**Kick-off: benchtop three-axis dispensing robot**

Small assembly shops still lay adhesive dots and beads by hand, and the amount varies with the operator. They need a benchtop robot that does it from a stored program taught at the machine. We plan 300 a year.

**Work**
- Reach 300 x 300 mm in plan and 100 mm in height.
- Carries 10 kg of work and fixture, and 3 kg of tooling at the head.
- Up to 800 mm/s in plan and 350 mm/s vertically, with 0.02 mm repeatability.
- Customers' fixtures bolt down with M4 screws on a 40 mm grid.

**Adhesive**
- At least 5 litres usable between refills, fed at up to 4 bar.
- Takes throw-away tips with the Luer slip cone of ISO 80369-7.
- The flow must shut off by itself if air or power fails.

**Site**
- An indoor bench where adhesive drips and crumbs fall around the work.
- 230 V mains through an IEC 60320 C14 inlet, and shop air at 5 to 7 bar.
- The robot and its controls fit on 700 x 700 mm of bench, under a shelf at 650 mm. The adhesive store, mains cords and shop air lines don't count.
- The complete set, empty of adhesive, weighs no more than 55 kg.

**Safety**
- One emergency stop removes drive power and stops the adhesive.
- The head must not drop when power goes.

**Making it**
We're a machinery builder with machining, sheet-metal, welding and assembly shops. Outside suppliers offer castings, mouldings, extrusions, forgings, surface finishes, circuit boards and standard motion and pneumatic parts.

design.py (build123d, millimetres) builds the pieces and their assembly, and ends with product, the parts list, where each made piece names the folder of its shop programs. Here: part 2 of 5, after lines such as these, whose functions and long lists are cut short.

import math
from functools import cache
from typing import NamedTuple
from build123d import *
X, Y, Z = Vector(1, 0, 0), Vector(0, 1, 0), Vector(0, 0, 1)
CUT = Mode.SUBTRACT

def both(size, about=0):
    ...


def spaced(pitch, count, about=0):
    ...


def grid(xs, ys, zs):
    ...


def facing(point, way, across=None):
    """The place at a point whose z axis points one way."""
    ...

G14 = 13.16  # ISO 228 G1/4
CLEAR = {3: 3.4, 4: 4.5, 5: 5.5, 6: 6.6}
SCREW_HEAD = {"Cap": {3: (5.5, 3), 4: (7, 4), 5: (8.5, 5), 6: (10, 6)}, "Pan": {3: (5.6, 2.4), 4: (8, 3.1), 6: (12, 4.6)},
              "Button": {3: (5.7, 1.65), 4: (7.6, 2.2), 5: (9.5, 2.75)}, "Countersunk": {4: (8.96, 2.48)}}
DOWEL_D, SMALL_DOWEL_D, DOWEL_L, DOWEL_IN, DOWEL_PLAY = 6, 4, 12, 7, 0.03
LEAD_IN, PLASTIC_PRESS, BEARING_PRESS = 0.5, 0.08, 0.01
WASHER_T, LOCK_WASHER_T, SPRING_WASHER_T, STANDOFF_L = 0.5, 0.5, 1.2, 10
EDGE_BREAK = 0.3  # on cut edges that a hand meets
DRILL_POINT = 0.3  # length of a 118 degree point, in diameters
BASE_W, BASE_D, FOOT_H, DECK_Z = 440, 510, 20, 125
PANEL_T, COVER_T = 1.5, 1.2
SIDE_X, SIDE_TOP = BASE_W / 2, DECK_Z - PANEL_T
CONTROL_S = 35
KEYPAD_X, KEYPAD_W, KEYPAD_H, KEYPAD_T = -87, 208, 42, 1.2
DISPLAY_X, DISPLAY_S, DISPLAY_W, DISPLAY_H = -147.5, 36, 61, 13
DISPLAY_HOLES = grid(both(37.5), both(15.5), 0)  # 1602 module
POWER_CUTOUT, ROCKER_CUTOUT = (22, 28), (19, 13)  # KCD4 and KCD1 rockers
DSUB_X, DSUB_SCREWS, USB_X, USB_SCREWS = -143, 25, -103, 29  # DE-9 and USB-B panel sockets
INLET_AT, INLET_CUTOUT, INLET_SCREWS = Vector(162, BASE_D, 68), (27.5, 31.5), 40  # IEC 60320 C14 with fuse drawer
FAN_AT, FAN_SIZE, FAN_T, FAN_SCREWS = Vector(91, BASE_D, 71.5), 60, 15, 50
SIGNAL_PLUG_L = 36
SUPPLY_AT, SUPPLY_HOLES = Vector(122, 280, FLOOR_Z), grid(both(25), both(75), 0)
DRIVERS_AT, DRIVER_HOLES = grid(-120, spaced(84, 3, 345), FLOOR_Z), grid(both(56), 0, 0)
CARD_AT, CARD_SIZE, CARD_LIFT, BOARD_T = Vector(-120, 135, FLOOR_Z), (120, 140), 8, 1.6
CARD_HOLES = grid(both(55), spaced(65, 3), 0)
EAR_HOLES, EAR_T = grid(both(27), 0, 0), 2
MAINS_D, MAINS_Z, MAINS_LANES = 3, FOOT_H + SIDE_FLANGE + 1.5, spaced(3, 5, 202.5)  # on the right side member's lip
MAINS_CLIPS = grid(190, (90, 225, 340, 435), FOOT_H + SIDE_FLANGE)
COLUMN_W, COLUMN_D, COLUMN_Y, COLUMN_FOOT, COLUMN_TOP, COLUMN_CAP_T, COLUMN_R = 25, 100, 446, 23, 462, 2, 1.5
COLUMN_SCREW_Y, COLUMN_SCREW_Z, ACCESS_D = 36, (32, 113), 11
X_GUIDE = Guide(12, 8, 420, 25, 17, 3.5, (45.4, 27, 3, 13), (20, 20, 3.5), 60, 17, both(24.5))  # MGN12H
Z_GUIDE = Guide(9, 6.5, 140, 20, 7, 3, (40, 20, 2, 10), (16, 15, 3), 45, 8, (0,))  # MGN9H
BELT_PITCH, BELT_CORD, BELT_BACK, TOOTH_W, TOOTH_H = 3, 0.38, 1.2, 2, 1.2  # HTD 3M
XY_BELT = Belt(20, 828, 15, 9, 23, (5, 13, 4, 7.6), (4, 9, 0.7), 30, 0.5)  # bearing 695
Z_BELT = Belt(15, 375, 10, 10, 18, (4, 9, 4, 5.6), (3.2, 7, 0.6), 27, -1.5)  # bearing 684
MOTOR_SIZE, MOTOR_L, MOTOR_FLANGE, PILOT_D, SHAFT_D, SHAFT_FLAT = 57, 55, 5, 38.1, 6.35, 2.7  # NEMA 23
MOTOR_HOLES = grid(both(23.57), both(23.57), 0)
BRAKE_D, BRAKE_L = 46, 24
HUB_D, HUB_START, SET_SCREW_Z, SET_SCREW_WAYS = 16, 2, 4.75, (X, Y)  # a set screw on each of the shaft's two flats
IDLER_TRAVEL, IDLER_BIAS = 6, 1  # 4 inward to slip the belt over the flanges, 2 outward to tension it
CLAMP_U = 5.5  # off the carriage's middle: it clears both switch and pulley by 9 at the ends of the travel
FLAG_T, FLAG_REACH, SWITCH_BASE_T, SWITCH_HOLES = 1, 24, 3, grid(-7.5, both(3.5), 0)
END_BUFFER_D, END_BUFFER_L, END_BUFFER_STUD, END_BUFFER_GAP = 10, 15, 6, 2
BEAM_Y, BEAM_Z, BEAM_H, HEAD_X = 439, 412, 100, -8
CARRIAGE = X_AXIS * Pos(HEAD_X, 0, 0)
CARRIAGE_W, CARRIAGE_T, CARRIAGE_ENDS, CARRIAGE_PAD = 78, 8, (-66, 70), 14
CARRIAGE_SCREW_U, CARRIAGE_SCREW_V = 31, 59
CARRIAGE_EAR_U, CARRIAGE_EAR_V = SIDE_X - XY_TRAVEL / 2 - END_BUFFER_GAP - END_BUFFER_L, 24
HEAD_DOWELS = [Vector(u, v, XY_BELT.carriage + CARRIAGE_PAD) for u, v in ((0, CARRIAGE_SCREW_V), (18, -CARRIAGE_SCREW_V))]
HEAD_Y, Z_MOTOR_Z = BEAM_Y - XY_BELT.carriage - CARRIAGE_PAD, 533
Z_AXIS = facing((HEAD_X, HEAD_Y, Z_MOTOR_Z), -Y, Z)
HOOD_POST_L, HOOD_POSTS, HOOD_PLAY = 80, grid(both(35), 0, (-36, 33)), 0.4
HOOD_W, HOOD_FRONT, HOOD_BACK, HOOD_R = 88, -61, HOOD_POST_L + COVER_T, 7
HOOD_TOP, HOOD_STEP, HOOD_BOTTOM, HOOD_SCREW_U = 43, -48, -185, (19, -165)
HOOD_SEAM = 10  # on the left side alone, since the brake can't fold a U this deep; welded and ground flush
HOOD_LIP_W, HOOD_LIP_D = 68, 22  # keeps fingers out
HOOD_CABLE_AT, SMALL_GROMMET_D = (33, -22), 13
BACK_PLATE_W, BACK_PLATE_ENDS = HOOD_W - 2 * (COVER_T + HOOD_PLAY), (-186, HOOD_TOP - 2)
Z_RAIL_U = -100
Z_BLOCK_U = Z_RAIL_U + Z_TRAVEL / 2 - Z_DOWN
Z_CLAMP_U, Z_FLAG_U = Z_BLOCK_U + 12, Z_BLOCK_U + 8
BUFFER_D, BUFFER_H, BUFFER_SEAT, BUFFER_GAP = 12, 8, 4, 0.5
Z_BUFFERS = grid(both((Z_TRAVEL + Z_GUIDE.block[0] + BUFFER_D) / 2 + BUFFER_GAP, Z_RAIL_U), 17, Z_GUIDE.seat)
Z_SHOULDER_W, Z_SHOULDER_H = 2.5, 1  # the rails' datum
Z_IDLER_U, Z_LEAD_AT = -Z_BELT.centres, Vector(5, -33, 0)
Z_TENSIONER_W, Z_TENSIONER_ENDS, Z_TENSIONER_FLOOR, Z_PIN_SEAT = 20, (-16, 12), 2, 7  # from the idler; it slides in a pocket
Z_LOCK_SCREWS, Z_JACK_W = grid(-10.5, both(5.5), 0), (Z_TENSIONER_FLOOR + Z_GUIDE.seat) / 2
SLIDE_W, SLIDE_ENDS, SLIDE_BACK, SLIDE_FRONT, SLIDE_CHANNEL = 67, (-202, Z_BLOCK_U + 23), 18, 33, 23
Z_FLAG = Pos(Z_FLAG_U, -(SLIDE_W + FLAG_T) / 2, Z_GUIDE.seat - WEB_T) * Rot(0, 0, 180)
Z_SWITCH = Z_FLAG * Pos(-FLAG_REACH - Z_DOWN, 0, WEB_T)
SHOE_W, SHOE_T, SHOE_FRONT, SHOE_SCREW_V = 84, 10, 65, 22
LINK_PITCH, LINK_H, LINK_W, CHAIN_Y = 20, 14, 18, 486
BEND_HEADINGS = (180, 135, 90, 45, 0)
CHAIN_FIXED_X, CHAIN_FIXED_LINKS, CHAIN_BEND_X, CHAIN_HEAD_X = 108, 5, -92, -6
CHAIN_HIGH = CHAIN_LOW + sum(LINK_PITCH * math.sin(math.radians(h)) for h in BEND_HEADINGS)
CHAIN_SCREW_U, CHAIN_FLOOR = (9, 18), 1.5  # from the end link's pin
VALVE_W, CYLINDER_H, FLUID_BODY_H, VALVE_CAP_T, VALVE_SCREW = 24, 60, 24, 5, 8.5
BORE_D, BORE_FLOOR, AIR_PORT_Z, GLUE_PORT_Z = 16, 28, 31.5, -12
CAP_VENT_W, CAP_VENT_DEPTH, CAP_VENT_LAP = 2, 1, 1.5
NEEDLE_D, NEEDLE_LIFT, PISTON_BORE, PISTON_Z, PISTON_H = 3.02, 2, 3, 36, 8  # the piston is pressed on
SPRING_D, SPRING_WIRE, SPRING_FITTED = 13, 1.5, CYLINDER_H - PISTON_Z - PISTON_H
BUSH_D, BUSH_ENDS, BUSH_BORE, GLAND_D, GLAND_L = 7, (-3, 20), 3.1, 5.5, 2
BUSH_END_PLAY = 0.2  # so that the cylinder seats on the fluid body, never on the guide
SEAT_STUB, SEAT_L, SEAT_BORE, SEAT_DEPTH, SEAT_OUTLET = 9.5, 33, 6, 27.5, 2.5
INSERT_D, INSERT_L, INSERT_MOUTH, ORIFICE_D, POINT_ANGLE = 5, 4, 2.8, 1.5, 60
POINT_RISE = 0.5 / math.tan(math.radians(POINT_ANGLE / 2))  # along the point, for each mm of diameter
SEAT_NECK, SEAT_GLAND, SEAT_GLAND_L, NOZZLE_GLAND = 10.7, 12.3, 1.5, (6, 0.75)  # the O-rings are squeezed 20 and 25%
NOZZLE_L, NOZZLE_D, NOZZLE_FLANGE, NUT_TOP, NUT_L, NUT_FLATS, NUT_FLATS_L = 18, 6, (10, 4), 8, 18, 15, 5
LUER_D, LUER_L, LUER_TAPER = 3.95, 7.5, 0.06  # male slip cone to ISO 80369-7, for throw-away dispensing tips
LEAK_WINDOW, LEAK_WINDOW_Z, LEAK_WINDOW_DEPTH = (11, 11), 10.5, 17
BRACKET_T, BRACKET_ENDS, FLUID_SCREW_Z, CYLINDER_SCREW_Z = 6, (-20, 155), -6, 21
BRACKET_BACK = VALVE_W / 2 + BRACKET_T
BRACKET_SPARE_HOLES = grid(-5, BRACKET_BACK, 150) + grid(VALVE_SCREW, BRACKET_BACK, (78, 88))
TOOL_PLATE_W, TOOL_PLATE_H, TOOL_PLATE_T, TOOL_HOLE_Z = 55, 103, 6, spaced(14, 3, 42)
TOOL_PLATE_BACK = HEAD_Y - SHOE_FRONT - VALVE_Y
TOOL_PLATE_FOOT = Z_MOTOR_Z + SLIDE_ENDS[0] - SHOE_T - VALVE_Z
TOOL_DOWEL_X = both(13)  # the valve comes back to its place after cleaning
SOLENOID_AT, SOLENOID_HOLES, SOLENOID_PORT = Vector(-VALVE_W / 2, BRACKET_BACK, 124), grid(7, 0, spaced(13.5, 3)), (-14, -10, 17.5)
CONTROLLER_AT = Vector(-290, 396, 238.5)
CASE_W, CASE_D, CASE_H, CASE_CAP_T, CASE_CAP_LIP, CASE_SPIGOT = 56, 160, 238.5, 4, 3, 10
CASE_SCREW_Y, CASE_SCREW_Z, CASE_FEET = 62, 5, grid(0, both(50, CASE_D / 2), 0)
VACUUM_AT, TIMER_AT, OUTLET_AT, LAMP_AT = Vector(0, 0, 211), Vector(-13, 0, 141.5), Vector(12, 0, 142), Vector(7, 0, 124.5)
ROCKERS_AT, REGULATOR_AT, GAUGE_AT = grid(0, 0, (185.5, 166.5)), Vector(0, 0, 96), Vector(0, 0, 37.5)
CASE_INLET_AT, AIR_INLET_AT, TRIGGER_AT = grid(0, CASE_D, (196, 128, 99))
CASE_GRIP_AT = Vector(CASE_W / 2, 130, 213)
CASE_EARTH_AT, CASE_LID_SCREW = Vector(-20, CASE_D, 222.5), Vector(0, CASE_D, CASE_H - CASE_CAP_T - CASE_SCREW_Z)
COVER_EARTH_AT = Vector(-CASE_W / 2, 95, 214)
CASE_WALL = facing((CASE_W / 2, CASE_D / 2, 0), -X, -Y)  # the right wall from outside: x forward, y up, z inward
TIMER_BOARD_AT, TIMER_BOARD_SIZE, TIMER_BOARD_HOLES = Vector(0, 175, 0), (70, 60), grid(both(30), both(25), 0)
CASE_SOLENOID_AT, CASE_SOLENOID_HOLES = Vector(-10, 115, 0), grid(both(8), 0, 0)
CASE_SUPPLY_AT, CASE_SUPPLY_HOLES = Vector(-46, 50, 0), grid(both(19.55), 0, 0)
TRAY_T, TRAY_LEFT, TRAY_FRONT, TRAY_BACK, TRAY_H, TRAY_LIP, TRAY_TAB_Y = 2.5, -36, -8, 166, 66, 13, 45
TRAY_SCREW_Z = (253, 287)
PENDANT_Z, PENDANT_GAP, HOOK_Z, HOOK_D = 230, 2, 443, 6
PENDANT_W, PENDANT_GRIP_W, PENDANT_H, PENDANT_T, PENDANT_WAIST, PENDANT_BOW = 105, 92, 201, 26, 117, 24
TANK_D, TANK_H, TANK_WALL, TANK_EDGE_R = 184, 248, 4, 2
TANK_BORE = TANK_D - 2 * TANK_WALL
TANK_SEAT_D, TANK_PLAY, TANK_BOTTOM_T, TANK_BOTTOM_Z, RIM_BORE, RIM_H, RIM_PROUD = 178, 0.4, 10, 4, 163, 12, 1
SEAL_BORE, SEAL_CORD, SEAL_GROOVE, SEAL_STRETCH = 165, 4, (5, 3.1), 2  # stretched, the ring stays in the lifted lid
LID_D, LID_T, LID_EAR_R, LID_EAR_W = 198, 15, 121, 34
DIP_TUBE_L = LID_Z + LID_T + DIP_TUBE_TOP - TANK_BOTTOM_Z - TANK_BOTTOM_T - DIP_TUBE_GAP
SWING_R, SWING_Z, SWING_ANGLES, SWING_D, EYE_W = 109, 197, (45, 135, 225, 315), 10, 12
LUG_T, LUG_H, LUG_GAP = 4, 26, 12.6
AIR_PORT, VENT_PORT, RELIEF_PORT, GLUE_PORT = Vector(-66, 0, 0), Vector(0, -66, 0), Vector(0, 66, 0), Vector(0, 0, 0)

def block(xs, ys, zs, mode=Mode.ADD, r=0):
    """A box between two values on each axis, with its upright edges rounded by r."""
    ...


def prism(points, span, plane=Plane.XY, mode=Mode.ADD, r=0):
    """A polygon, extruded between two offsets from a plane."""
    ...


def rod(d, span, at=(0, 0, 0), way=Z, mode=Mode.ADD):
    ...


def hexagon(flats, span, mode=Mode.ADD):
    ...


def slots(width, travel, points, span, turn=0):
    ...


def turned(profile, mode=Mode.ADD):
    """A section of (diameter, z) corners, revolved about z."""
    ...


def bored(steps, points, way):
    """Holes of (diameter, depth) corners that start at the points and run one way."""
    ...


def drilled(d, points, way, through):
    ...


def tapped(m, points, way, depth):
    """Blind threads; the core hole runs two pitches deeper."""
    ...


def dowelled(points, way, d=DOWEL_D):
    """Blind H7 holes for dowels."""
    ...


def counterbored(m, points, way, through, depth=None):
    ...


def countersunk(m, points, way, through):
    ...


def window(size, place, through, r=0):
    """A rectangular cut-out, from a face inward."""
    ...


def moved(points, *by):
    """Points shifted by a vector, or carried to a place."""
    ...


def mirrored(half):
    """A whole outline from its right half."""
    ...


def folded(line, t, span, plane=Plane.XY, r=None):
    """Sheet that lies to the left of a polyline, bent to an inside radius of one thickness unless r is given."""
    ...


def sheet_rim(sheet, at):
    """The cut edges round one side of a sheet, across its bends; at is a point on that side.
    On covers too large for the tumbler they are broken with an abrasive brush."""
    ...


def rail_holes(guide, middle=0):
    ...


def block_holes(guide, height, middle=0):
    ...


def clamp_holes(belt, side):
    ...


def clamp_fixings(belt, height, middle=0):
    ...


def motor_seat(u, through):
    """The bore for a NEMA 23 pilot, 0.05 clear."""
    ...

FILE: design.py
def make_carriage():
    """Its two pads reach over and under the ribbed cover to the head; its ears meet the end buffers."""
    back = XY_BELT.carriage
    face, pad = back + CARRIAGE_T, back + CARRIAGE_PAD
    with BuildPart() as carriage:
        block(both(CARRIAGE_W / 2), CARRIAGE_ENDS, (back, pad), r=2)
        block(both(CARRIAGE_W / 2), both(BEAM_H / 2 + 2), (face, pad), CUT)
        block(both(CARRIAGE_EAR_U), both(CARRIAGE_EAR_V), (back, face), r=2)
        roots = grid(both(CARRIAGE_W / 2), both(CARRIAGE_EAR_V), (back + face) / 2)
        fillet([carriage.edges().filter_by(Axis.Z).sort_by_distance(p)[0] for p in roots], 10)
        for u in both(CARRIAGE_EAR_U):  # room for the cover posts
            rod(18, (back, face), (u, 0, 0), mode=CUT)
        block(both(10.5), (CARRIAGE_ENDS[0], 0), (face, pad), CUT)  # room for the Z tensioner's lock screws, and holes for their key
        drilled(CLEAR[6], moved(Z_LOCK_SCREWS, CARRIAGE.inverse() * Z_AXIS * Pos(Z_IDLER_U, 0, 0)), -Z, CARRIAGE_PAD)
        counterbored(3, block_holes(X_GUIDE, face) + clamp_fixings(XY_BELT, face, CLAMP_U), -Z, CARRIAGE_T)
        counterbored(5, grid(both(CARRIAGE_SCREW_U), both(CARRIAGE_SCREW_V), back), Z, CARRIAGE_PAD)
        dowelled(HEAD_DOWELS, -Z)
    return carriage.part


# ======== Head
def hood_post_holes(w):
    return [Vector(p.Z, -p.X, w) for p in HOOD_POSTS]


def make_back_plate():
    t, datum = Z_GUIDE.seat, (Z_GUIDE.gauge - Z_GUIDE.width) / 2
    middle = Z_IDLER_U + IDLER_BIAS
    pocket = [middle + end + more for end, more in zip(Z_TENSIONER_ENDS, both(IDLER_TRAVEL / 2))]
    with BuildPart() as plate:
        block(BACK_PLATE_ENDS, both(BACK_PLATE_W / 2), (0, t))
        chamfer(plate.edges().filter_by(Axis.Z).group_by(Axis.X)[-1], 3)  # leads the hood on
        for side in (-1, 1):
            block(both(Z_GUIDE.length / 2 - 2, Z_RAIL_U), (side * (datum - Z_SHOULDER_W), side * datum), (t, t + Z_SHOULDER_H))
        block(pocket, both(Z_TENSIONER_W / 2 + 0.1), (Z_TENSIONER_FLOOR, t), CUT, r=2.5)
        slots(CLEAR[3], IDLER_TRAVEL, moved(Z_LOCK_SCREWS, middle, 0, 0), (0, t))
        drilled(CLEAR[3], [(BACK_PLATE_ENDS[0], 0, Z_JACK_W)], X, pocket[0] - BACK_PLATE_ENDS[0])
        motor_seat(0, t)
        drilled(4, MOTOR_HOLES, Z, t)
        drilled(CLEAR[6], [Z_LEAD_AT], Z, t)
        drilled(DOWEL_D + DOWEL_PLAY, moved(HEAD_DOWELS, Z_AXIS.inverse() * CARRIAGE), Z, t)
        drilled(3, rail_holes(Z_GUIDE, Z_RAIL_U) + Z_BUFFERS + moved(SWITCH_HOLES, Z_SWITCH), -Z, t)
        drilled(5, grid(both(CARRIAGE_SCREW_V, BEAM_Z - Z_MOTOR_Z), both(CARRIAGE_SCREW_U), 0), Z, t)
        counterbored(4, hood_post_holes(t), -Z, t)
        for side in (-1, 1):
            tapped(3, grid(HOOD_SCREW_U, side * BACK_PLATE_W / 2, t / 2), -side * Y, 6)
    return plate.part


def z_flag_holes(side):
    return moved(clamp_holes(XY_BELT, side * FLAG_T / 2), Z_FLAG)


def make_slide():
    with BuildPart() as slide:
        block(SLIDE_ENDS, both(SLIDE_W / 2), (SLIDE_BACK, SLIDE_FRONT))
        block(SLIDE_ENDS, both(SLIDE_CHANNEL / 2), (SLIDE_BACK, Z_BELT.carriage), CUT)
        drilled(CLEAR[3], block_holes(Z_GUIDE, SLIDE_FRONT, Z_BLOCK_U) + clamp_fixings(Z_BELT, SLIDE_FRONT, Z_CLAMP_U), -Z, SLIDE_FRONT - SLIDE_BACK)
        tapped(3, z_flag_holes(-1), Y, 6)
        tapped(4, grid(SLIDE_ENDS[0], both(SHOE_SCREW_V), (SLIDE_BACK + SLIDE_FRONT) / 2), X, 12)
    return slide.part


def make_slide_shoe():
    """Origin on its top face, under the back plate's rear face."""
    half = SHOE_W / 2
    with BuildPart() as shoe:
        prism(mirrored([(half - 6, -SHOE_FRONT), (half - 6, 14 - SHOE_FRONT), (half, 20 - SHOE_FRONT), (half, 1 - SLIDE_BACK)]), (-SHOE_T, 0), r=4)
        counterbored(4, grid(both(SHOE_SCREW_V), -(SLIDE_BACK + SLIDE_FRONT) / 2, -SHOE_T), Z, SHOE_T)
        tapped(4, grid(both(SHOE_SCREW_V), -SHOE_FRONT, -SHOE_T / 2), Y, 11.5)
        dowelled(grid(TOOL_DOWEL_X, -SHOE_FRONT, -SHOE_T / 2), Y, SMALL_DOWEL_D)
    return shoe.part


def make_hood():
    """Carries nothing: with its four screws out it lifts off, and the wiring stays."""
    half = HOOD_W / 2
    with BuildPart() as hood:
        folded([(-half, HOOD_SEAM), (-half, HOOD_FRONT), (half, HOOD_FRONT), (half, HOOD_BACK)], COVER_T, (HOOD_BOTTOM, HOOD_TOP), r=HOOD_R)
        block(both(half), (0, HOOD_BACK), (HOOD_BOTTOM, HOOD_STEP), CUT)
        block(both(HOOD_LIP_W / 2 + COVER_T), (HOOD_FRONT, 0), (HOOD_BOTTOM, HOOD_BOTTOM + 2.5 * COVER_T), CUT)
        folded([(HOOD_FRONT, HOOD_STEP), (HOOD_FRONT, HOOD_BOTTOM), (HOOD_FRONT + HOOD_LIP_D, HOOD_BOTTOM)], COVER_T, both(HOOD_LIP_W / 2), Plane.YZ)
        _, *beside_seam = sheet_rim(hood, (0, HOOD_FRONT, 0)).sort_by_distance((-half, HOOD_SEAM, 0))
        chamfer(beside_seam, EDGE_BREAK)
        drilled(CLEAR[3], grid(-half, -Z_GUIDE.seat / 2, HOOD_SCREW_U), X, HOOD_W)
    return hood.part


def make_hood_cheek():
    with BuildPart() as cheek:
        block((0, COVER_T), (HOOD_SEAM, HOOD_BACK), (HOOD_STEP, HOOD_TOP))
    return cheek.part


def chain_tab_holes():
    return grid(tuple(CHAIN_HEAD_X - HEAD_X + u for u in CHAIN_SCREW_U), CHAIN_Y - HEAD_Y, HOOD_STEP)


def make_hood_back():
    """Stands on four posts behind the Z motor, with the cable entry; its tab carries the chain's end."""
    half, tab_top = BACK_PLATE_W / 2, HOOD_STEP + COVER_T
    with BuildPart() as back:
        prism(mirrored([(half, HOOD_STEP + 4), (half, HOOD_TOP - COVER_T - HOOD_PLAY)]), (-HOOD_BACK, -HOOD_POST_L), Plane.XZ, r=1)
        folded([(CHAIN_Y - HEAD_Y + LINK_W / 2, tab_top), (HOOD_BACK, tab_top), (HOOD_BACK, HOOD_STEP + 10)], COVER_T, (0, 28), Plane.YZ)
        drilled(BRAKE_D + 2, [(0, HOOD_BACK, 0)], -Y, COVER_T)
        drilled(SMALL_GROMMET_D, [(HOOD_CABLE_AT[0], HOOD_BACK, HOOD_CABLE_AT[1])], -Y, COVER_T)
        drilled(4, moved(HOOD_POSTS, 0, HOOD_BACK, 0), -Y, COVER_T)
        drilled(CLEAR[3], chain_tab_holes(), Z, COVER_T)
    return back.part


def make_hood_top():
    with BuildPart() as top:
        block(both(HOOD_W / 2 - COVER_T), (HOOD_FRONT + COVER_T, HOOD_BACK), (HOOD_TOP - COVER_T, HOOD_TOP))
        fillet(top.edges().filter_by(Axis.Z).group_by(Axis.Y)[0], HOOD_R)
    return top.part


# ======== Valve and its mount
def make_tool_plate():
    front = TOOL_PLATE_BACK - TOOL_PLATE_T
    with BuildPart() as plate:
        outline = mirrored([(TOOL_PLATE_W / 2, TOOL_PLATE_FOOT), (TOOL_PLATE_W / 2, TOOL_PLATE_FOOT + TOOL_PLATE_H)])
        prism(outline, (-TOOL_PLATE_BACK, -front), Plane.XZ, r=3)
        drilled(CLEAR[4], grid(both(SHOE_SCREW_V), front, TOOL_PLATE_FOOT + SHOE_T / 2), Y, TOOL_PLATE_T)
        drilled(SMALL_DOWEL_D + DOWEL_PLAY, grid(TOOL_DOWEL_X, front, TOOL_PLATE_FOOT + SHOE_T / 2), Y, TOOL_PLATE_T)
        drilled(4, grid(both(SHOE_SCREW_V) + both(14.5), front, TOOL_HOLE_Z), Y, TOOL_PLATE_T)
        countersunk(4, grid(0, TOOL_PLATE_BACK, TOOL_HOLE_Z[1:]), -Y, TOOL_PLATE_T)
    return plate.part


def make_valve_spacer():
    with BuildPart() as spacer:
        block(both(VALVE_W / 2), (BRACKET_BACK, TOOL_PLATE_BACK - TOOL_PLATE_T), (TOOL_HOLE_Z[1] - 8, TOOL_HOLE_Z[2] + 8))
        drilled(CLEAR[4], grid(0, BRACKET_BACK, TOOL_HOLE_Z[1:]), Y, TOOL_PLATE_BACK)
    return spacer.part


def make_valve_bracket():
    half, (low, high) = VALVE_W / 2, BRACKET_ENDS
    with BuildPart() as bracket:
        prism([(-half, low), (half, low), (half, high - 20), (-4, high), (-half + 3, high), (-half, high - 12)], (-BRACKET_BACK, -half), Plane.XZ, r=1)
        drilled(3, grid(both(VALVE_SCREW), BRACKET_BACK, FLUID_SCREW_Z) + moved(SOLENOID_HOLES, SOLENOID_AT), -Y, BRACKET_T)
        drilled(CLEAR[3], grid(both(VALVE_SCREW), BRACKET_BACK, CYLINDER_SCREW_Z), -Y, BRACKET_T)
        drilled(4, grid(0, BRACKET_BACK, TOOL_HOLE_Z[1:]), -Y, BRACKET_T)
        drilled(3, BRACKET_SPARE_HOLES, -Y, BRACKET_T)
    return bracket.part


def make_valve_cylinder():
    half, floor = VALVE_W / 2, CYLINDER_H - BORE_FLOOR
    guide, gland = BUSH_ENDS[1], BUSH_ENDS[1] + GLAND_L
    with BuildPart() as cylinder:
        block(both(half), both(half), (0, CYLINDER_H), r=1.5)
        bored([(BORE_D + 2 * LEAD_IN, 0), (BORE_D, LEAD_IN), (BORE_D, floor)], [(0, 0, CYLINDER_H)], -Z)
        bored([(BUSH_D + 0.6, 0), (BUSH_D, 0.3), (BUSH_D, guide), (GLAND_D, guide), (GLAND_D, gland), (3.2, gland), (3.2, BORE_FLOOR)], [(0, 0, 0)], Z)
        window(LEAK_WINDOW, facing((0, -half, LEAK_WINDOW_Z), -Y, X), LEAK_WINDOW_DEPTH, 2.5)
        drilled(5, [(-half, 0, AIR_PORT_Z)], X, half / 2)
        tapped(3, grid(both(VALVE_SCREW), both(VALVE_SCREW), CYLINDER_H), -Z, 6.5)
        tapped(3, grid(both(VALVE_SCREW), half, CYLINDER_SCREW_Z), -Y, 7.5)
    return cylinder.part


def make_valve_cap():
    with BuildPart() as cap:
        block(both(VALVE_W / 2), both(VALVE_W / 2), (0, VALVE_CAP_T), r=1.5)
        drilled(CLEAR[3], grid(both(VALVE_SCREW), both(VALVE_SCREW), 0), Z, VALVE_CAP_T)
        drilled(7, [(0, 0, 0)], Z, VALVE_CAP_T)
        # A groove vents the spring's room to the left, clear of the bracket
        block((-VALVE_W, CAP_VENT_LAP - BORE_D / 2), both(CAP_VENT_W / 2), (0, CAP_VENT_DEPTH), CUT, r=0.99)
    return cap.part


def make_fluid_body():
    half, gland, thread = VALVE_W / 2, -BUSH_ENDS[0], SEAT_STUB + 1
    with BuildPart() as body:
        block(both(half), both(half), (-FLUID_BODY_H, 0), r=1.5)
        bored([(BUSH_D, 0), (BUSH_D, gland), (GLAND_D, gland), (GLAND_D, gland + GLAND_L), (3.2, gland + GLAND_L), (3.2, 10)], [(0, 0, 0)], -Z)
        bored([(SEAT_GLAND + 0.6, 0), (SEAT_GLAND, 0.3), (SEAT_GLAND, SEAT_GLAND_L), (12, SEAT_GLAND_L), (12, thread), (11, thread), (11, thread + 5)],
              [(0, 0, -FLUID_BODY_H)], Z)
        drilled(5, [(-half, 0, GLUE_PORT_Z)], X, VALVE_W)
        drilled(CLEAR[3], grid(both(VALVE_SCREW), -half, FLUID_SCREW_Z), Y, VALVE_W)
    return body.part


def bush_profile():
    d, low, high = BUSH_D - 0.03, BUSH_ENDS[0], BUSH_ENDS[1] - BUSH_END_PLAY
    return [(BUSH_BORE, low), (d - 0.6, low), (d, low + 0.5), (d, high - 0.5), (d - 0.6, high), (BUSH_BORE, high)]


def make_needle_guide():
    """A slip fit, shut in between fluid body and cylinder, which it lines up. Drawn out by hand, it frees both needle seals."""
    with BuildPart() as bush:
        turned(bush_profile())
        drilled(CLEAR[3], [(0, -BUSH_D, LEAK_WINDOW_Z)], Y, 2 * BUSH_D)  # what passes a seal shows here
    return bush.part


def needle_profile():
    """The point closes in the cone of the seat insert."""
    mouth, tip, top = -FLUID_BODY_H - SEAT_DEPTH, 0.8, PISTON_Z + PISTON_H
    low = mouth - (INSERT_MOUTH - tip) * POINT_RISE
    return [(0, low), (tip, low), (NEEDLE_D, mouth + (NEEDLE_D - INSERT_MOUTH) * POINT_RISE), (NEEDLE_D, top - 0.4), (NEEDLE_D - 0.8, top), (0, top)]


def make_needle():
    with BuildPart() as needle:
        turned(needle_profile())
    return needle.part


def piston_profile():
    """The piston floats on its O-ring; the needle guide alone guides."""
    d, root, (low, high) = BORE_D - 0.2, BORE_D - 3.4, both(1.3, PISTON_H / 2)
    return [(PISTON_BORE, 0), (d - 1, 0), (d, 0.5), (d, low), (root, low), (root, high), (d, high), (d, PISTON_H), (PISTON_BORE, PISTON_H)]


def make_piston():
    with BuildPart() as piston:
        turned(piston_profile())
    return piston.part


def make_valve_spring():
    with BuildPart() as spring:
        rod(SPRING_D, (0, SPRING_FITTED))
        rod(SPRING_D - 2 * SPRING_WIRE, (0, SPRING_FITTED), mode=CUT)
    return spring.part


def seat_profile():
    """Outside of the seat: M12 x 1 at both ends, each with a relief."""
    return [(0, -SEAT_L), (10.6, -SEAT_L), (12, 0.7 - SEAT_L), (12, -25), (10.5, -25), (10.5, -23), (15, -23), (15, -19), (19, -19), (20, -18.5),
            (20, -8), (18, -8), (18, 0), (SEAT_NECK, 0), (SEAT_NECK, SEAT_GLAND_L), (12, SEAT_GLAND_L), (12, SEAT_STUB - 0.7),
            (10.6, SEAT_STUB), (0, SEAT_STUB)]


def make_valve_seat():
    depth = SEAT_STUB + SEAT_DEPTH
    with BuildPart() as seat:
        turned(seat_profile())
        bored([(SEAT_BORE, 0), (SEAT_BORE, depth), (INSERT_D, depth + DRILL_POINT * (SEAT_BORE - INSERT_D)), (INSERT_D, depth + INSERT_L),
               (SEAT_OUTLET, depth + INSERT_L), (SEAT_OUTLET, SEAT_STUB + SEAT_L)], [(0, 0, SEAT_STUB)], -Z)
        for y in both(11):  # spanner flats, 19 across
            block(both(10), both(1.5, y), (-19, -8), CUT)
    return seat.part


def insert_profile():
    d = INSERT_D + PLASTIC_PRESS
    return [(ORIFICE_D, -INSERT_L), (d - 0.6, -INSERT_L), (d, 0.5 - INSERT_L), (d, 0), (INSERT_MOUTH, 0), (ORIFICE_D, (ORIFICE_D - INSERT_MOUTH) * POINT_RISE)]


def make_seat_insert():
    """The soft seat, into which the needle beds. Worn, it is pushed out through the seat's outlet"""
    with BuildPart() as insert:
        turned(insert_profile())
    return insert.part


def nozzle_profile():
    (d, t), root = NOZZLE_FLANGE, LUER_L - NOZZLE_L
    return [(0, -NOZZLE_L), (LUER_D, -NOZZLE_L), (LUER_D + LUER_TAPER * LUER_L, root), (NOZZLE_D, root + 0.5), (NOZZLE_D, -t), (d, -t), (d, 0), (0, 0)]


def make_nozzle():
    d, depth = NOZZLE_GLAND
    with BuildPart() as nozzle:
        turned(nozzle_profile())
        bored([(d, 0), (d, depth), (2, depth), (2, NOZZLE_L - 4), (1, NOZZLE_L - 4 + DRILL_POINT), (1, NOZZLE_L)], [(0, 0, 0)], -Z)
    return nozzle.part


def nozzle_nut_profile():
    low = NUT_TOP - NUT_L
    return [(0, low), (9, low), (17, low + 6), (17, NUT_TOP - 1), (NUT_FLATS - 0.4, NUT_TOP), (0, NUT_TOP)]


def make_nozzle_nut():
    floor, hole = NUT_TOP + NOZZLE_FLANGE[1], NOZZLE_D + 0.2
    with BuildPart() as nut:
        turned(nozzle_nut_profile())
        bored([(12, 0), (12, floor - 2), (11, floor - 2), (11, floor), (hole, floor), (hole, NUT_L)], [(0, 0, NUT_TOP)], -Z)
        with Locations((0, 0, NUT_TOP)), PolarLocations(NUT_FLATS / 2 + 1, 6):
            Box(2, NUT_FLATS, 2 * NUT_FLATS_L, mode=CUT)
    return nut.part


# ======== Controller, tray and pendant hook
def case_screws(x):
    return grid(x, both(CASE_SCREW_Y, CASE_D / 2), both(CASE_H / 2 - CASE_CAP_T - CASE_SCREW_Z, CASE_H / 2))


def case_wall_screws():
    return moved(moved(CASE_SOLENOID_HOLES, CASE_SOLENOID_AT) + moved(CASE_SUPPLY_HOLES, CASE_SUPPLY_AT), CASE_WALL)


def make_controller_case():
    half = CASE_W / 2
    with BuildPart() as case:
        folded([(COVER_T - half, 0), (half, 0), (half, CASE_D), (COVER_T - half, CASE_D)], COVER_T, (CASE_CAP_T, CASE_H - CASE_CAP_T))
        for d, points in ((12.2, [VACUUM_AT, OUTLET_AT]), (7.2, [TIMER_AT]), (3.3, [LAMP_AT]), (22.3, [REGULATOR_AT]), (40.3, [GAUGE_AT])):
            drilled(d, points, Y, COVER_T)
        for at in ROCKERS_AT:
            window(ROCKER_CUTOUT, facing(at, -Y, X), COVER_T)
        window(INLET_CUTOUT, facing(CASE_INLET_AT, Y, Z), COVER_T, 1)
        for d, points in ((CLEAR[3], moved(grid(0, 0, both(INLET_SCREWS / 2)), CASE_INLET_AT)), (12.2, [AIR_INLET_AT]), (16.2, [TRIGGER_AT])):
            drilled(d, points, -Y, COVER_T)
        drilled(CLEAR[3], case_screws(half) + case_wall_screws(), -X, COVER_T)
        drilled(SMALL_GROMMET_D, [CASE_GRIP_AT], -X, COVER_T)
        drilled(CLEAR[4], [CASE_EARTH_AT], -Y, COVER_T)
        drilled(CLEAR[3], [CASE_LID_SCREW], -Y, COVER_T)
        drilled(4.2, moved(TIMER_BOARD_HOLES, CASE_WALL * Pos(TIMER_BOARD_AT)), -X, COVER_T)
    return case.part


def make_controller_cover():
    with BuildPart() as cover:
        with BuildSketch(Plane.YZ):
            with Locations((CASE_D / 2, CASE_H / 2)):
                RectangleRounded(CASE_D, CASE_H - 2 * CASE_CAP_T - 0.2, 1)
        extrude(amount=COVER_T)
        chamfer(cover.faces().sort_by(Axis.X)[0].edges(), EDGE_BREAK)
        drilled(CLEAR[3], case_screws(0), X, COVER_T)
        drilled(4, [COVER_EARTH_AT + X * CASE_W / 2], X, COVER_T)
    return cover.part


def controller_cap(feet):
    """Origin at the middle of the face on which the case stands."""
    x, y = CASE_W / 2 - COVER_T, CASE_D / 2 - COVER_T - 0.2
    shift = 0 if feet else -0.2  # the lid's spigot lies against the rear wall
    with BuildPart() as cap:
        block(both(CASE_W / 2 + CASE_CAP_LIP), both(CASE_D / 2 + CASE_CAP_LIP), (-CASE_CAP_T, 0), r=2)
        block(both(x), both(y, shift), (0, CASE_SPIGOT), r=2)
        block(both(x - 11), both(y - 14), (6, CASE_SPIGOT), CUT, r=7)
        for side in (-1, 1):
            tapped(3, grid(side * x, both(CASE_SCREW_Y), CASE_SCREW_Z), -side * X, 8)
        if feet:
            drilled(4, moved(CASE_FEET, 0, -CASE_D / 2, -CASE_CAP_T), Z, CASE_SPIGOT)
        else:
            block((-x - 10, -12), (-y - 10, 12 - y), (6, CASE_SPIGOT), CUT, r=7)  # room for the earth screw
            tapped(3, [(CASE_LID_SCREW.X, shift - y, CASE_SCREW_Z)], Y, 8)
    return cap.part


def make_controller_lid():
    return controller_cap(False)


def make_controller_foot():
    return controller_cap(True)

def make_tray_wall():
    """Hooks round the back of the left column and runs on behind the controller."""
    inner, back = -SIDE_X - CONTROLLER_AT.X + TRAY_T, COLUMN_D + TRAY_T + 1
    outer = inner - COLUMN_W - TRAY_T
    with BuildPart() as wall:
        folded([(inner, TRAY_TAB_Y), (inner, back), (outer, back), (outer, TRAY_BACK), (TRAY_LEFT, TRAY_BACK)], TRAY_T, (0, TRAY_H))
        drilled(CLEAR[4], moved(grid(-SIDE_X, COLUMN_Y + COLUMN_SCREW_Y, TRAY_SCREW_Z), -CONTROLLER_AT), X, TRAY_T)
    return wall.part


def make_tray_floor():
    right, relief = -SIDE_X - COLUMN_W - CONTROLLER_AT.X, 2.5 * TRAY_T
    with BuildPart() as floor:
        folded([(TRAY_FRONT, TRAY_LIP), (TRAY_FRONT, -TRAY_T), (TRAY_BACK, -TRAY_T)], TRAY_T, (TRAY_LEFT + relief, right - 0.3), Plane.YZ)
        folded([(TRAY_LEFT, TRAY_H), (TRAY_LEFT, -TRAY_T), (0, -TRAY_T)], TRAY_T, (TRAY_T - TRAY_BACK, -TRAY_FRONT - relief), Plane.XZ)
        drilled(CLEAR[4], CASE_FEET, -Z, TRAY_T)
    return floor.part


def hook_profile():
    """An M5 stud, whose nut draws the collar against the column."""
    return [(0, -11), (4, -11), (5, -10.5), (5, 0), (9, 0), (9, 1.5), (HOOK_D, 1.5), (HOOK_D, 17), (10, 17), (10, 19.5), (9, 20), (0, 20)]


def make_pendant_hook():
    with BuildPart() as hook:
        turned(hook_profile())
    return hook.part


# ======== Tank
def shell_seat(depth):
    """A turned seat in the shell's end, as (diameter, depth) corners."""
    return [(TANK_SEAT_D + 2 * LEAD_IN, 0), (TANK_SEAT_D, LEAD_IN), (TANK_SEAT_D, depth)]


def make_tank_shell():
    """Thick enough to carry the lugs alone, so that it is smooth inside."""
    with BuildPart() as shell:
        rod(TANK_D, (0, TANK_H))
        fillet(shell.edges().sort_by(Axis.Z)[0], TANK_EDGE_R)
        rod(TANK_BORE, (0, TANK_H), mode=CUT)
        bored(shell_seat(TANK_BOTTOM_Z + TANK_BOTTOM_T), [(0, 0, 0)], Z)
        bored(shell_seat(RIM_H - RIM_PROUD), [(0, 0, TANK_H)], -Z)
    return shell.part


def make_tank_bottom():
    with BuildPart() as bottom:
        rod(TANK_SEAT_D - TANK_PLAY, (0, TANK_BOTTOM_T))
    return bottom.part


def make_tank_rim():
    """Its underside runs out into the shell's bore, so that glue pours over it and a cloth reaches it."""
    with BuildPart() as rim:
        rod(TANK_SEAT_D - TANK_PLAY, (-RIM_H, 0))
        bored([(RIM_BORE + 2, 0), (RIM_BORE, 1), (RIM_BORE, RIM_H - (TANK_BORE - RIM_BORE) / 2), (TANK_BORE, RIM_H)], [(0, 0, 0)], -Z)
    return rim.part


def make_tank_lug():
    """Origin on the swing bolt's pin."""
    root = math.sqrt((TANK_D / 2) ** 2 - (LUG_GAP / 2) ** 2) - SWING_R
    with BuildPart() as lug:
        block((root, 12), both(LUG_H / 2), both(LUG_T / 2))
        fillet(lug.edges().filter_by(Axis.Z).group_by(Axis.X)[-1], 4)
        rod(SWING_D + 0.3, both(LUG_T), mode=CUT)
    return lug.part


def make_tank_lid():
    """Origin on its top face."""
    width, depth = SEAL_GROOVE
    inner = SEAL_BORE + SEAL_STRETCH
    outer = inner + 2 * width
    with BuildPart() as lid:
        with BuildSketch() as plan:
            Circle(LID_D / 2)
            for turn in SWING_ANGLES[:2]:
                RectangleRounded(2 * LID_EAR_R, LID_EAR_W, 6, rotation=turn)
            fillet([v for v in plan.vertices() if abs(Vector(v).length - LID_D / 2) < 0.01 and abs(v.Y) > 1], 8)
            with PolarLocations(SWING_R + 10, 4, SWING_ANGLES[0]):
                SlotCenterToCenter(20, SWING_D + 1, mode=CUT)
        extrude(amount=-LID_T)
        turned([(inner, -LID_T), (outer, -LID_T), (outer, depth - LID_T), (inner, depth - LID_T)], CUT)
        drilled(G14, [AIR_PORT, VENT_PORT, RELIEF_PORT, GLUE_PORT], -Z, LID_T)
    return lid.part


def make_dip_tube():
    with BuildPart() as tube:
        rod(6, (-DIP_TUBE_L, 0))
        rod(4, (-DIP_TUBE_L, 0), mode=CUT)
    return tube.part


# ======== Circuit boards
def board(size, holes):
    with BuildPart() as laminate:
        block(both(size[0] / 2), both(size[1] / 2), (0, BOARD_T))
        drilled(3.2, holes, Z, BOARD_T)
    return laminate.part


def make_motion_card():
    return board(CARD_SIZE, CARD_HOLES)


def make_timer_board():
    return board(TIMER_BOARD_SIZE, TIMER_BOARD_HOLES)


# ======== Bought parts: fasteners
@cache
def make_screw(kind, m, length):
    with BuildPart() as screw:
        shank = [(0, -length), (0.77 * m, -length), (m, 0.12 * m - length)]
        d, h = SCREW_HEAD.get(kind, {}).get(m, (m, 0))
        head = {"Cap": [(m, 0), (d, 0), (d, 0.9 * h), (0.9 * d, h), (0, h)],
                "Pan": [(m, 0), (d, 0), (d, 0.45 * h), (0.85 * d, 0.75 * h), (0.55 * d, h), (0, h)],
                "Button": [(m, 0), (d, 0), (d, 0.15 * h), (0.8 * d, 0.6 * h), (0.45 * d, h), (0, h)],
                "Countersunk": [(m, -h), (d, 0), (0, 0)], "Set": [(m, 0), (0, 0)]}[kind]
        turned(shank + head)
        top = head[-1][1]
        if kind == "Pan":
            block(both(0.5 * m), both(0.1 * m), (0.45 * h, top), CUT)
            block(both(0.1 * m), both(0.5 * m), (0.45 * h, top), CUT)
        else:
            hexagon({"Cap": 0.8, "Set": 0.5}.get(kind, 0.62) * m, (top - 0.4 * m, top), CUT)
    return screw.part


def ring(bore, outside, span):
    with BuildPart() as tube:
        rod(outside, span)
        rod(bore, span, mode=CUT)
    return tube.part


def make_nut(m, flats, height):
    with BuildPart() as nut:
        hexagon(flats, (0, height))
        rod(m, (0, height), mode=CUT)
    return nut.part


def make_toothed_washer():
    with BuildPart() as washer:
        add(ring(4.3, 8, (0, 0.5)))
        with PolarLocations(4, 8):
            Box(1.8, 1.2, 2, mode=CUT)
    return washer.part


def make_flush_stud():
    with BuildPart() as pin:
        turned([(0, 0), (4, 0), (4, 9.5), (3.1, 10), (0, 10)])
    return pin.part


def make_dowel(d):
    with BuildPart() as dowel:
        rod(d, (0, DOWEL_L))
        chamfer(dowel.edges().filter_by(GeomType.CIRCLE), d / 10)
    return dowel.part


def make_clinch_nut():
    with BuildPart() as nut:
        turned([(3, -0.9), (4.2, -0.9), (4.2, 0), (6.3, 0), (6.3, 1.5), (3, 1.5)])
    return nut.part


def make_spacer(m, flats, length):
    with BuildPart() as spacer:
        hexagon(flats, (0, length))
        rod(m, (-6, 0))
        drilled(m, [(0, 0, length)], -Z, 7)
    return spacer.part


def make_hood_post():
    with BuildPart() as post:
        hexagon(7, (0, HOOD_POST_L))
        for end, way in ((0, Z), (HOOD_POST_L, -Z)):
            drilled(4, [(0, 0, end)], way, 12)
    return post.part


def make_clip(belt):
    groove, outside, t = belt.clip
    with BuildPart() as clip:
        add(ring(groove, outside, (0, t)))
        prism(mirrored([(0.42 * groove, 0), (0.42 * groove, groove / 2), (0.6 * groove, outside)]), (0, t), Plane.XY.rotated((0, 0, -90)), CUT)
    return clip.part


def make_o_ring(bore, cord):
    with BuildPart() as seal:
        Torus((bore + cord) / 2, cord / 2)
    return seal.part


# ======== Bought parts: drives
def make_motor_stator():
    half, corner = MOTOR_SIZE / 2, 19
    with BuildPart() as stator:
        block(both(half), both(half), (-MOTOR_L, 0), r=4)
        for x in both(corner + 10):
            for y in both(corner + 10):
                block(both(10, x), both(10, y), (-MOTOR_L, -MOTOR_FLANGE), CUT, r=4)
        rod(PILOT_D, (0, 1.6))
        drilled(CLEAR[4], MOTOR_HOLES, -Z, MOTOR_FLANGE)
        rod(26.2, (7.9 - MOTOR_L, -7.9), mode=CUT)
        rod(SHAFT_D + 0.1, (-MOTOR_L, 2), mode=CUT)
        block((-half - 5, -half), both(8), (3 - MOTOR_L, 11 - MOTOR_L))  # keyed socket
    return stator.part


def make_motor_rotor():
    with BuildPart() as rotor:
        rod(26, (8 - MOTOR_L, -8))
        rod(SHAFT_D, (1 - MOTOR_L, 21))
        block((SHAFT_FLAT, SHAFT_D), both(SHAFT_D), (HUB_START, 21), CUT)
        block(both(SHAFT_D), (SHAFT_FLAT, SHAFT_D), (HUB_START, 21), CUT)
    return rotor.part


def make_brake():
    with BuildPart() as brake:
        turned([(8, 0), (BRAKE_D, 0), (BRAKE_D, 1 - BRAKE_L), (BRAKE_D - 2, -BRAKE_L), (40, -BRAKE_L), (40, 0.5 - BRAKE_L), (0, 0.5 - BRAKE_L),
                (0, 4 - BRAKE_L), (8, 4 - BRAKE_L)])
    return brake.part


def make_pulley(belt):
    with BuildPart() as pulley:
        with BuildSketch(Plane.XY.offset(belt.low)):
            Circle(belt.wheel_d / 2)
            with PolarLocations((belt.drum_d + TOOTH_W) / 2, belt.teeth):
                Circle(TOOTH_W / 2, mode=CUT)
        extrude(amount=belt.high - belt.low)
        rod(belt.flange_d, (belt.low, belt.low + 1))
        rod(belt.flange_d, (belt.high - 1, belt.high))
        rod(HUB_D, (HUB_START, belt.low))
        drilled(SHAFT_D, [(0, 0, 0)], Z, belt.high)
        for way in SET_SCREW_WAYS:
            drilled(3, [(0, 0, SET_SCREW_Z)], way, HUB_D / 2)
    return pulley.part


def make_belt(belt):
    with BuildPart() as loop:
        with BuildSketch(Plane.XY.offset(belt.edge)):
            with Locations((-belt.centres / 2, 0)):
                SlotCenterToCenter(belt.centres, belt.wheel_d + 2 * BELT_BACK)
                Rectangle(belt.centres, belt.wheel_d, mode=CUT)
            Circle(belt.wheel_d / 2, mode=CUT)
            with Locations((-belt.centres, 0)):
                Circle(belt.drum_d / 2, mode=CUT)
        extrude(amount=belt.width)
    return loop.part


def make_inner_ring(belt):
    bore, _, width, land = belt.bearing
    return ring(bore, land, (0, width))


def make_bearing_spacer(belt):
    bore, _, width, land = belt.bearing
    return ring(bore + 0.1, land - 0.1, (belt.low + width, belt.high - width))


def make_outer_ring(belt):
    _, outside, width, land = belt.bearing
    with BuildPart() as outer:
        turned([(outside, 0), (outside, width), (outside - 1.5, width), (outside - 1.5, width - 0.3), (land + 0.1, width - 0.3),
                (land + 0.1, 0.3), (outside - 1.5, 0.3), (outside - 1.5, 0)])
    return outer.part


def rail_section(guide, play=0):
    half, groove = guide.width / 2 + play, guide.height - 2.4
    return mirrored([(half, 0), (half, groove - 1), (half - 0.9, groove), (half, groove + 1), (half, guide.height + play)])


def make_rail(guide):
    with BuildPart() as rail:
        prism(rail_section(guide), both(guide.length / 2), Plane.YZ)
        bored([(3.5, 0), (3.5, guide.under_head), (6, guide.under_head), (6, guide.height)], grid(spaced(guide.pitch, guide.holes), 0, 0), Z)
    return rail.part


def guide_block_holes(guide):
    return grid(both(guide.block_holes[0] / 2), both(guide.block_holes[1] / 2), guide.block[3])


def make_guide_block(guide):
    length, width, low, high = guide.block
    with BuildPart() as runner:
        block(both(length / 2 - 5), both(width / 2), (low, high))
        block(both(length / 2), both(width / 2 - 0.3), (low, high - 0.4))  # end caps with wipers
        prism(rail_section(guide, 0.03), both(length), Plane.YZ, CUT)
        drilled(3, guide_block_holes(guide), -Z, guide.block_holes[2])
    return runner.part


def make_buffer():
    with BuildPart() as buffer:
        turned([(3.2, 0), (BUFFER_D, 0), (BUFFER_D, BUFFER_H), (6.2, BUFFER_H), (6.2, BUFFER_SEAT), (3.2, BUFFER_SEAT)])
    return buffer.part


def make_end_buffer():
    with BuildPart() as buffer:
        rod(END_BUFFER_D, (1, END_BUFFER_L))
        fillet(buffer.edges().sort_by(Axis.Z)[-1], 0.5)
    return buffer.part


def make_buffer_stud():
    with BuildPart() as plate:
        turned([(0, -END_BUFFER_STUD), (3.1, -END_BUFFER_STUD), (4, 0.5 - END_BUFFER_STUD), (4, 0), (END_BUFFER_D, 0), (END_BUFFER_D, 1), (0, 1)])
    return plate.part


def make_home_switch():
    with BuildPart() as switch:
        block((-11, 2.75), both(6.8), (0, SWITCH_BASE_T))
        block(both(2.75), both(6.8), (0, 15.5))
        block(both(2.75), both(2.5), (6, 15.5), CUT)
        drilled(CLEAR[3], SWITCH_HOLES, Z, SWITCH_BASE_T)
    return switch.part


def chain_links(headings, open_end=False):
    """A run of drag chain from its first pin; an open end link has no bars."""
    half, edge, pin = LINK_W / 2, LINK_H / 2, Pos()
    for k, heading in enumerate(headings):
        with BuildPart() as link:
            for side in (-1, 1):
                with BuildSketch(Plane.XZ.offset(side * (half - 3))):
                    SlotCenterPoint((LINK_PITCH / 2, 0), (LINK_PITCH, 0), LINK_H - 1)
                extrude(amount=side * 1.5)
                with BuildSketch(Plane.XZ.offset(side * (half - 1.5))):
                    SlotCenterPoint((LINK_PITCH / 2, 0), (LINK_PITCH, 0), LINK_H)
                    Circle(edge + 0.8, mode=CUT)
                    with Locations((LINK_PITCH, 0)):
                        Circle(2, mode=CUT)
                extrude(amount=side * 1.5)
                if not (open_end and k == len(headings) - 1):
                    block((4, LINK_PITCH - 4), both(half - 1), (side * edge, side * (edge - CHAIN_FLOOR)))
        add(pin * Rot(0, -heading, 0) * link.part)
        pin = Pos((pin * Rot(0, -heading, 0) * Pos(LINK_PITCH, 0, 0)).position)


def make_chain_bend():
    with BuildPart() as chain:
        chain_links(BEND_HEADINGS)
    return chain.part


def make_chain_fixed_run():
    last = (CHAIN_FIXED_LINKS - 1) * LINK_PITCH
    with BuildPart() as chain:
        chain_links((0,) * CHAIN_FIXED_LINKS, open_end=True)
        block((last + 4, last + 22), both(LINK_W / 2 - 1), (-LINK_H / 2, CHAIN_FLOOR - LINK_H / 2))
        drilled(CLEAR[3], moved(grid(CHAIN_SCREW_U, 0, 0), last, 0, 0), -Z, LINK_H)
    return chain.part


def chain_foot_holes():
    return grid(CHAIN_SCREW_U, 0, Z_MOTOR_Z + HOOD_STEP + COVER_T - CHAIN_HIGH)


def make_chain_head_link():
    with BuildPart() as chain:
        chain_links((0,), open_end=True)
        block((4, 22), both(LINK_W / 2 - 1), (chain_foot_holes()[0].Z, CHAIN_FLOOR - LINK_H / 2))
        drilled(3, chain_foot_holes(), Z, LINK_H)
    return chain.part


# ======== Bought parts: electrics. On a panel, z points out of its face
def make_foot():
    with BuildPart() as foot:
        turned([(11, 0), (25, 0), (28, 2), (31, FOOT_H), (CLEAR[5], FOOT_H), (CLEAR[5], FOOT_H / 2), (11, FOOT_H / 2)])
    return foot.part


def make_grommet(hole, bore=None, flange=1):
    bore = bore or hole - 3
    with BuildPart() as grommet:
        turned([(bore, flange), (hole + 2, flange), (hole + 2, 0), (hole, 0), (hole, -COVER_T), (hole + 1.4, -COVER_T), (hole - 1, -COVER_T - 1.5), (bore, -COVER_T - 1.5)])
    return grommet.part


def make_cable_bush(hole, length):
    d, bore = hole + PLASTIC_PRESS, hole - 1.4
    with BuildPart() as bush:
        turned([(bore, -length), (d - 0.6, -length), (d, 0.6 - length), (d, 0), (hole + 3, 0), (hole + 3, 1), (hole, 1), (bore, 0)])
    return bush.part


def make_mains_clip():
    """Origin under its screw."""
    near, far = (lane - MAINS_CLIPS[0].X + more for lane, more in zip((MAINS_LANES[0], MAINS_LANES[-1]), both(MAINS_D / 2)))
    with BuildPart() as clip:
        block((-3.5, far + 0.8), both(5), (0, MAINS_D + 1.5), r=0.5)
        block((near, far), both(5), (0, MAINS_D), CUT)
        drilled(CLEAR[3], [(0, 0, 0)], Z, MAINS_D + 1.5)
    return clip.part


def make_power_supply():
    with BuildPart() as supply:
        block(both(57.5), both(107.5), (0, 30))
        block(both(56), (92, 107.5), (8, 30), CUT)
        block(both(44), (94, 106), (8, 18))
        with Locations(*grid(spaced(10, 9), spaced(45, 4, -5), 30)):
            Box(4, 36, 2, mode=CUT)
        drilled(4, SUPPLY_HOLES, Z, 6)
    return supply.part


def make_stepper_driver():
    with BuildPart() as driver:
        block(both(59), both(37.75), (0, EAR_T))
        block(both(51), (-37.5, 26), (0, 34))
        block((-48, -4), (26, 37), (EAR_T, 24))  # plug-in terminals for signals and for power
        block((4, 48), (26, 37), (EAR_T, 24))
        drilled(CLEAR[4], DRIVER_HOLES, Z, EAR_T)
    return driver.part


def make_eared_box(depth, height):
    """Mains filter, stop relay, inrush limiter or terminal strip: a body between two fixing ears, with its terminals on top."""
    with BuildPart() as unit:
        block(both(32), both(7), (0, EAR_T), r=3)
        block(both(21), both(depth / 2), (0, height), r=2)
        with Locations(*grid(spaced(10, 4), both(8), height)):
            Box(6.3, 3, 8)
        drilled(CLEAR[4], EAR_HOLES, Z, EAR_T)
    return unit.part


def make_mains_inlet():
    with BuildPart() as inlet:
        prism(mirrored([(14.5, -17), (26, 0), (14.5, 17)]), (0, 3), r=3)
        block(both(INLET_CUTOUT[0] / 2 - 0.3), both(INLET_CUTOUT[1] / 2 - 0.3), (-19, 0), r=1.5)
        prism(mirrored([(12.2, -4), (12.2, 7), (7, 12.3)]), (-14, 3), mode=CUT)
        block(both(11), (-14, -7), (2, 3), CUT)
        with Locations((-7, 2, -13), (7, 2, -13), (0, 6, -13)):
            Box(2, 4, 26)
        drilled(CLEAR[3], grid(both(INLET_SCREWS / 2), 0, 0), Z, 3)
    return inlet.part


def make_fan():
    with BuildPart() as fan:
        block(both(FAN_SIZE / 2), both(FAN_SIZE / 2), (-FAN_T, 0), r=4)
        rod(FAN_SIZE - 3, (-FAN_T, 0), mode=CUT)
        rod(26, (-FAN_T, -1))
        with Locations((0, 0, 1 - FAN_T)), PolarLocations(20, 4):
            Box(18, 2.5, 2)
        with Locations((0, 0, -6.5)), PolarLocations(19, 7):
            Box(16, 11, 1, rotation=(45, 0, 0))
        drilled(CLEAR[4], grid(both(FAN_SCREWS / 2), both(FAN_SCREWS / 2), 0), -Z, FAN_T)
    return fan.part


def make_signal_socket(pins):
    """Up to five pins stand in a ring, a sixth in its middle."""
    with BuildPart() as socket:
        turned([(0, -14), (12, -14), (12, -9), (16, -9), (16, 0), (19, 0), (19, 2), (16, 2), (16, 7), (13, 7), (13, -2), (0, -2)])
        with PolarLocations(3.5, min(pins, 5)):
            Cylinder(0.75, 9)
        if pins > 5:
            Cylinder(0.75, 9)
    return socket.part


def make_signal_plug():
    with BuildPart() as plug:
        turned([(16, 2.5), (19, 2.5), (19, 11), (15, 11), (15, 26), (11, 29), (11, SIGNAL_PLUG_L), (0, SIGNAL_PLUG_L), (0, 7), (16, 7)])
        with Locations((0, 0, 7)), PolarLocations(9.8, 18):
            Cylinder(0.7, 9, mode=CUT)
    return plug.part


def make_pendant_socket():
    with BuildPart() as socket:
        block(both(15.4), both(6.25), (-6, 0), r=1)
        prism(mirrored([(7.2, -4), (8.6, 4)]), (0, 6), r=2)
        drilled(1, grid(spaced(2.77, 5), 1.42, 6) + grid(spaced(2.77, 4), -1.42, 6), -Z, 5)
        drilled(3, grid(both(DSUB_SCREWS / 2), 0, 0), -Z, 6)
    return socket.part


def make_data_socket():
    with BuildPart() as socket:
        block(both(18.5), both(5), (-6, 0), r=3)
        block(both(9), both(8), (-22, 0), r=1)
        block(both(7.2), both(5.7), (0, 2))
        prism(mirrored([(4.2, -3.8), (4.2, 2.3), (2.8, 3.8)]), (-7, 2), mode=CUT)
        drilled(3, grid(both(USB_SCREWS / 2), 0, 0), -Z, 6)
    return socket.part


def make_keypad():
    with BuildPart() as pad:
        block(both(KEYPAD_W / 2), both(KEYPAD_H / 2), (0, KEYPAD_T), r=2.5)
        window((DISPLAY_W, DISPLAY_H), Pos(DISPLAY_X - KEYPAD_X, DISPLAY_S - CONTROL_S, KEYPAD_T), KEYPAD_T)
    return pad.part


def make_key():
    with BuildPart() as key:
        block(both(6), both(5.75), (0, 0.6), r=1.5)
    return key.part


def make_display():
    with BuildPart() as display:
        block(both(40), both(18), (-STANDOFF_L - BOARD_T, -STANDOFF_L))
        block(both(35), both(12), (-STANDOFF_L, -PANEL_T - 0.3))
        block(both(DISPLAY_W / 2 + 0.5), both(DISPLAY_H / 2 + 0.5), (-STANDOFF_L, -0.2))
        drilled(3.2, DISPLAY_HOLES, -Z, STANDOFF_L + BOARD_T)
    return display.part


def make_push_button():
    with BuildPart() as button:
        turned([(0, -24), (14, -24), (14, -12), (16, -12), (16, 0), (19, 0), (19, 4), (18, 5), (0, 5)])
        with Locations(*grid(both(4), 0, -26)):
            Box(0.8, 2.8, 6)
    return button.part


def make_button_cap():
    with BuildPart() as cap:
        rod(14.5, (5, 9))
        fillet(cap.edges().sort_by(Axis.Z)[-1], 2)
    return cap.part


def make_stop_switch():
    with BuildPart() as switch:
        turned([(0, -36), (20, -36), (20, -14), (22, -14), (22, 0), (27, 0), (27, 7), (24, 9), (0, 9)])
        with Locations(*grid(both(5), 0, -38)):
            Box(0.8, 4.8, 6)
    return switch.part


def make_stop_mushroom():
    with BuildPart() as head:
        turned([(0, 9), (18, 9), (18, 13), (30, 14), (30, 24), (0, 24)])
        fillet(head.edges().filter_by(GeomType.CIRCLE).sort_by(Axis.Z)[-1], 3)
        with Locations((0, 0, 48)):  # thumb dish
            Sphere(25, mode=CUT)
    return head.part


def make_rocker_frame(cutout, panel):
    x, y = cutout[0] / 2 - 0.1, cutout[1] / 2 - 0.1
    with BuildPart() as frame:
        block(both(x + 2), both(y + 1.5), (0, 2), r=1)
        prism(mirrored([(x, -17), (x, -7), (x + 0.6, -panel), (x, -panel), (x, 0)]), both(y), Plane.XZ)
        with Locations(*grid(both(x - 1.6), 0, -4.5)):  # behind the two catches
            Box(1.4, 2 * y, 8, mode=CUT)
        with Locations(*grid(both(5), both(y / 2), -20)):
            Box(4.8, 0.8, 8)
    return frame.part


def make_rocker(length, width):
    with BuildPart() as rocker:
        prism([(-length / 2, 2), (length / 2, 2), (length / 2 - 1, 6.5), (0, 3.5), (-length / 2, 3)], both(width / 2), Plane.XZ)
    return rocker.part


def make_lamp():
    with BuildPart() as lamp:
        turned([(0, 0), (3.8, 0), (3.8, 1), (3, 1), (3, 3.66), (0, 3.66)])
        with Locations((0, 0, 3.66)):
            Sphere(1.5)
        with Locations(*grid(both(1.25), 0, -2)):
            Box(0.5, 0.5, 4)
    return lamp.part


def make_potentiometer():
    with BuildPart() as pot:
        turned([(0, -9), (16, -9), (16, 0), (7, 0), (7, 5), (6, 5), (6, 14), (0, 14)])
    return pot.part


def make_timer_scale():
    """The ticks stand on a disc under the knob's nut, since powder would fill them in the panel"""
    with BuildPart() as disc:
        add(ring(7.2, 25, (0, WASHER_T)))
        with Locations((0, 0, WASHER_T)), PolarLocations(10.3, 11, -60, 300, endpoint=True):
            Box(3, 0.7, 0.4, mode=CUT)
    return disc.part


def make_timer_knob():
    with BuildPart() as knob:
        turned([(0, 5.5), (15, 5.5), (13, 17), (0, 17)])
        rod(6.1, (0, 10), mode=CUT)
        rod(6 - PLASTIC_PRESS / 2, (0, 14), mode=CUT)
        with Locations((0, 0, 14)), PolarLocations(7.4, 10):
            Cylinder(1, 12, mode=CUT)
    return knob.part


def make_controller_supply():
    with BuildPart() as supply:
        block(both(31), both(25.5), (0, 28), r=1)
        block((-31, -20), both(24), (16, 28), CUT)
        drilled(3, CASE_SUPPLY_HOLES, Z, 6)
    return supply.part


# ======== Bought parts: pendant
def pendant_outline(margin=0):
    wide, narrow = PENDANT_W / 2 - margin, PENDANT_GRIP_W / 2 - margin
    return mirrored([(narrow, margin), (narrow, PENDANT_WAIST), (wide, PENDANT_WAIST + 9), (wide, PENDANT_H - margin)])


def make_pendant_case():
    top = PENDANT_H + PENDANT_BOW
    with BuildPart() as case:
        prism(pendant_outline(), (0, PENDANT_T), r=7)
        chamfer(case.edges().group_by(Axis.Z)[0] + case.edges().group_by(Axis.Z)[-1], 2)
        prism(mirrored([(41, PENDANT_H - 6), (24, top)]), (3, 13), r=3)
        prism(mirrored([(28, PENDANT_H), (19, HOOK_Z + HOOK_D / 2 - PENDANT_Z)]), (3, 13), mode=CUT)
        with Locations(*grid(both(PENDANT_GRIP_W / 2), spaced(16, 6, 59), PENDANT_T / 2)):
            Box(1.6, 1.4, PENDANT_T, mode=CUT)
        window((14, 6), facing((PENDANT_W / 2, 137, PENDANT_T / 2), X, Y), 9)  # USB-A
    return case.part
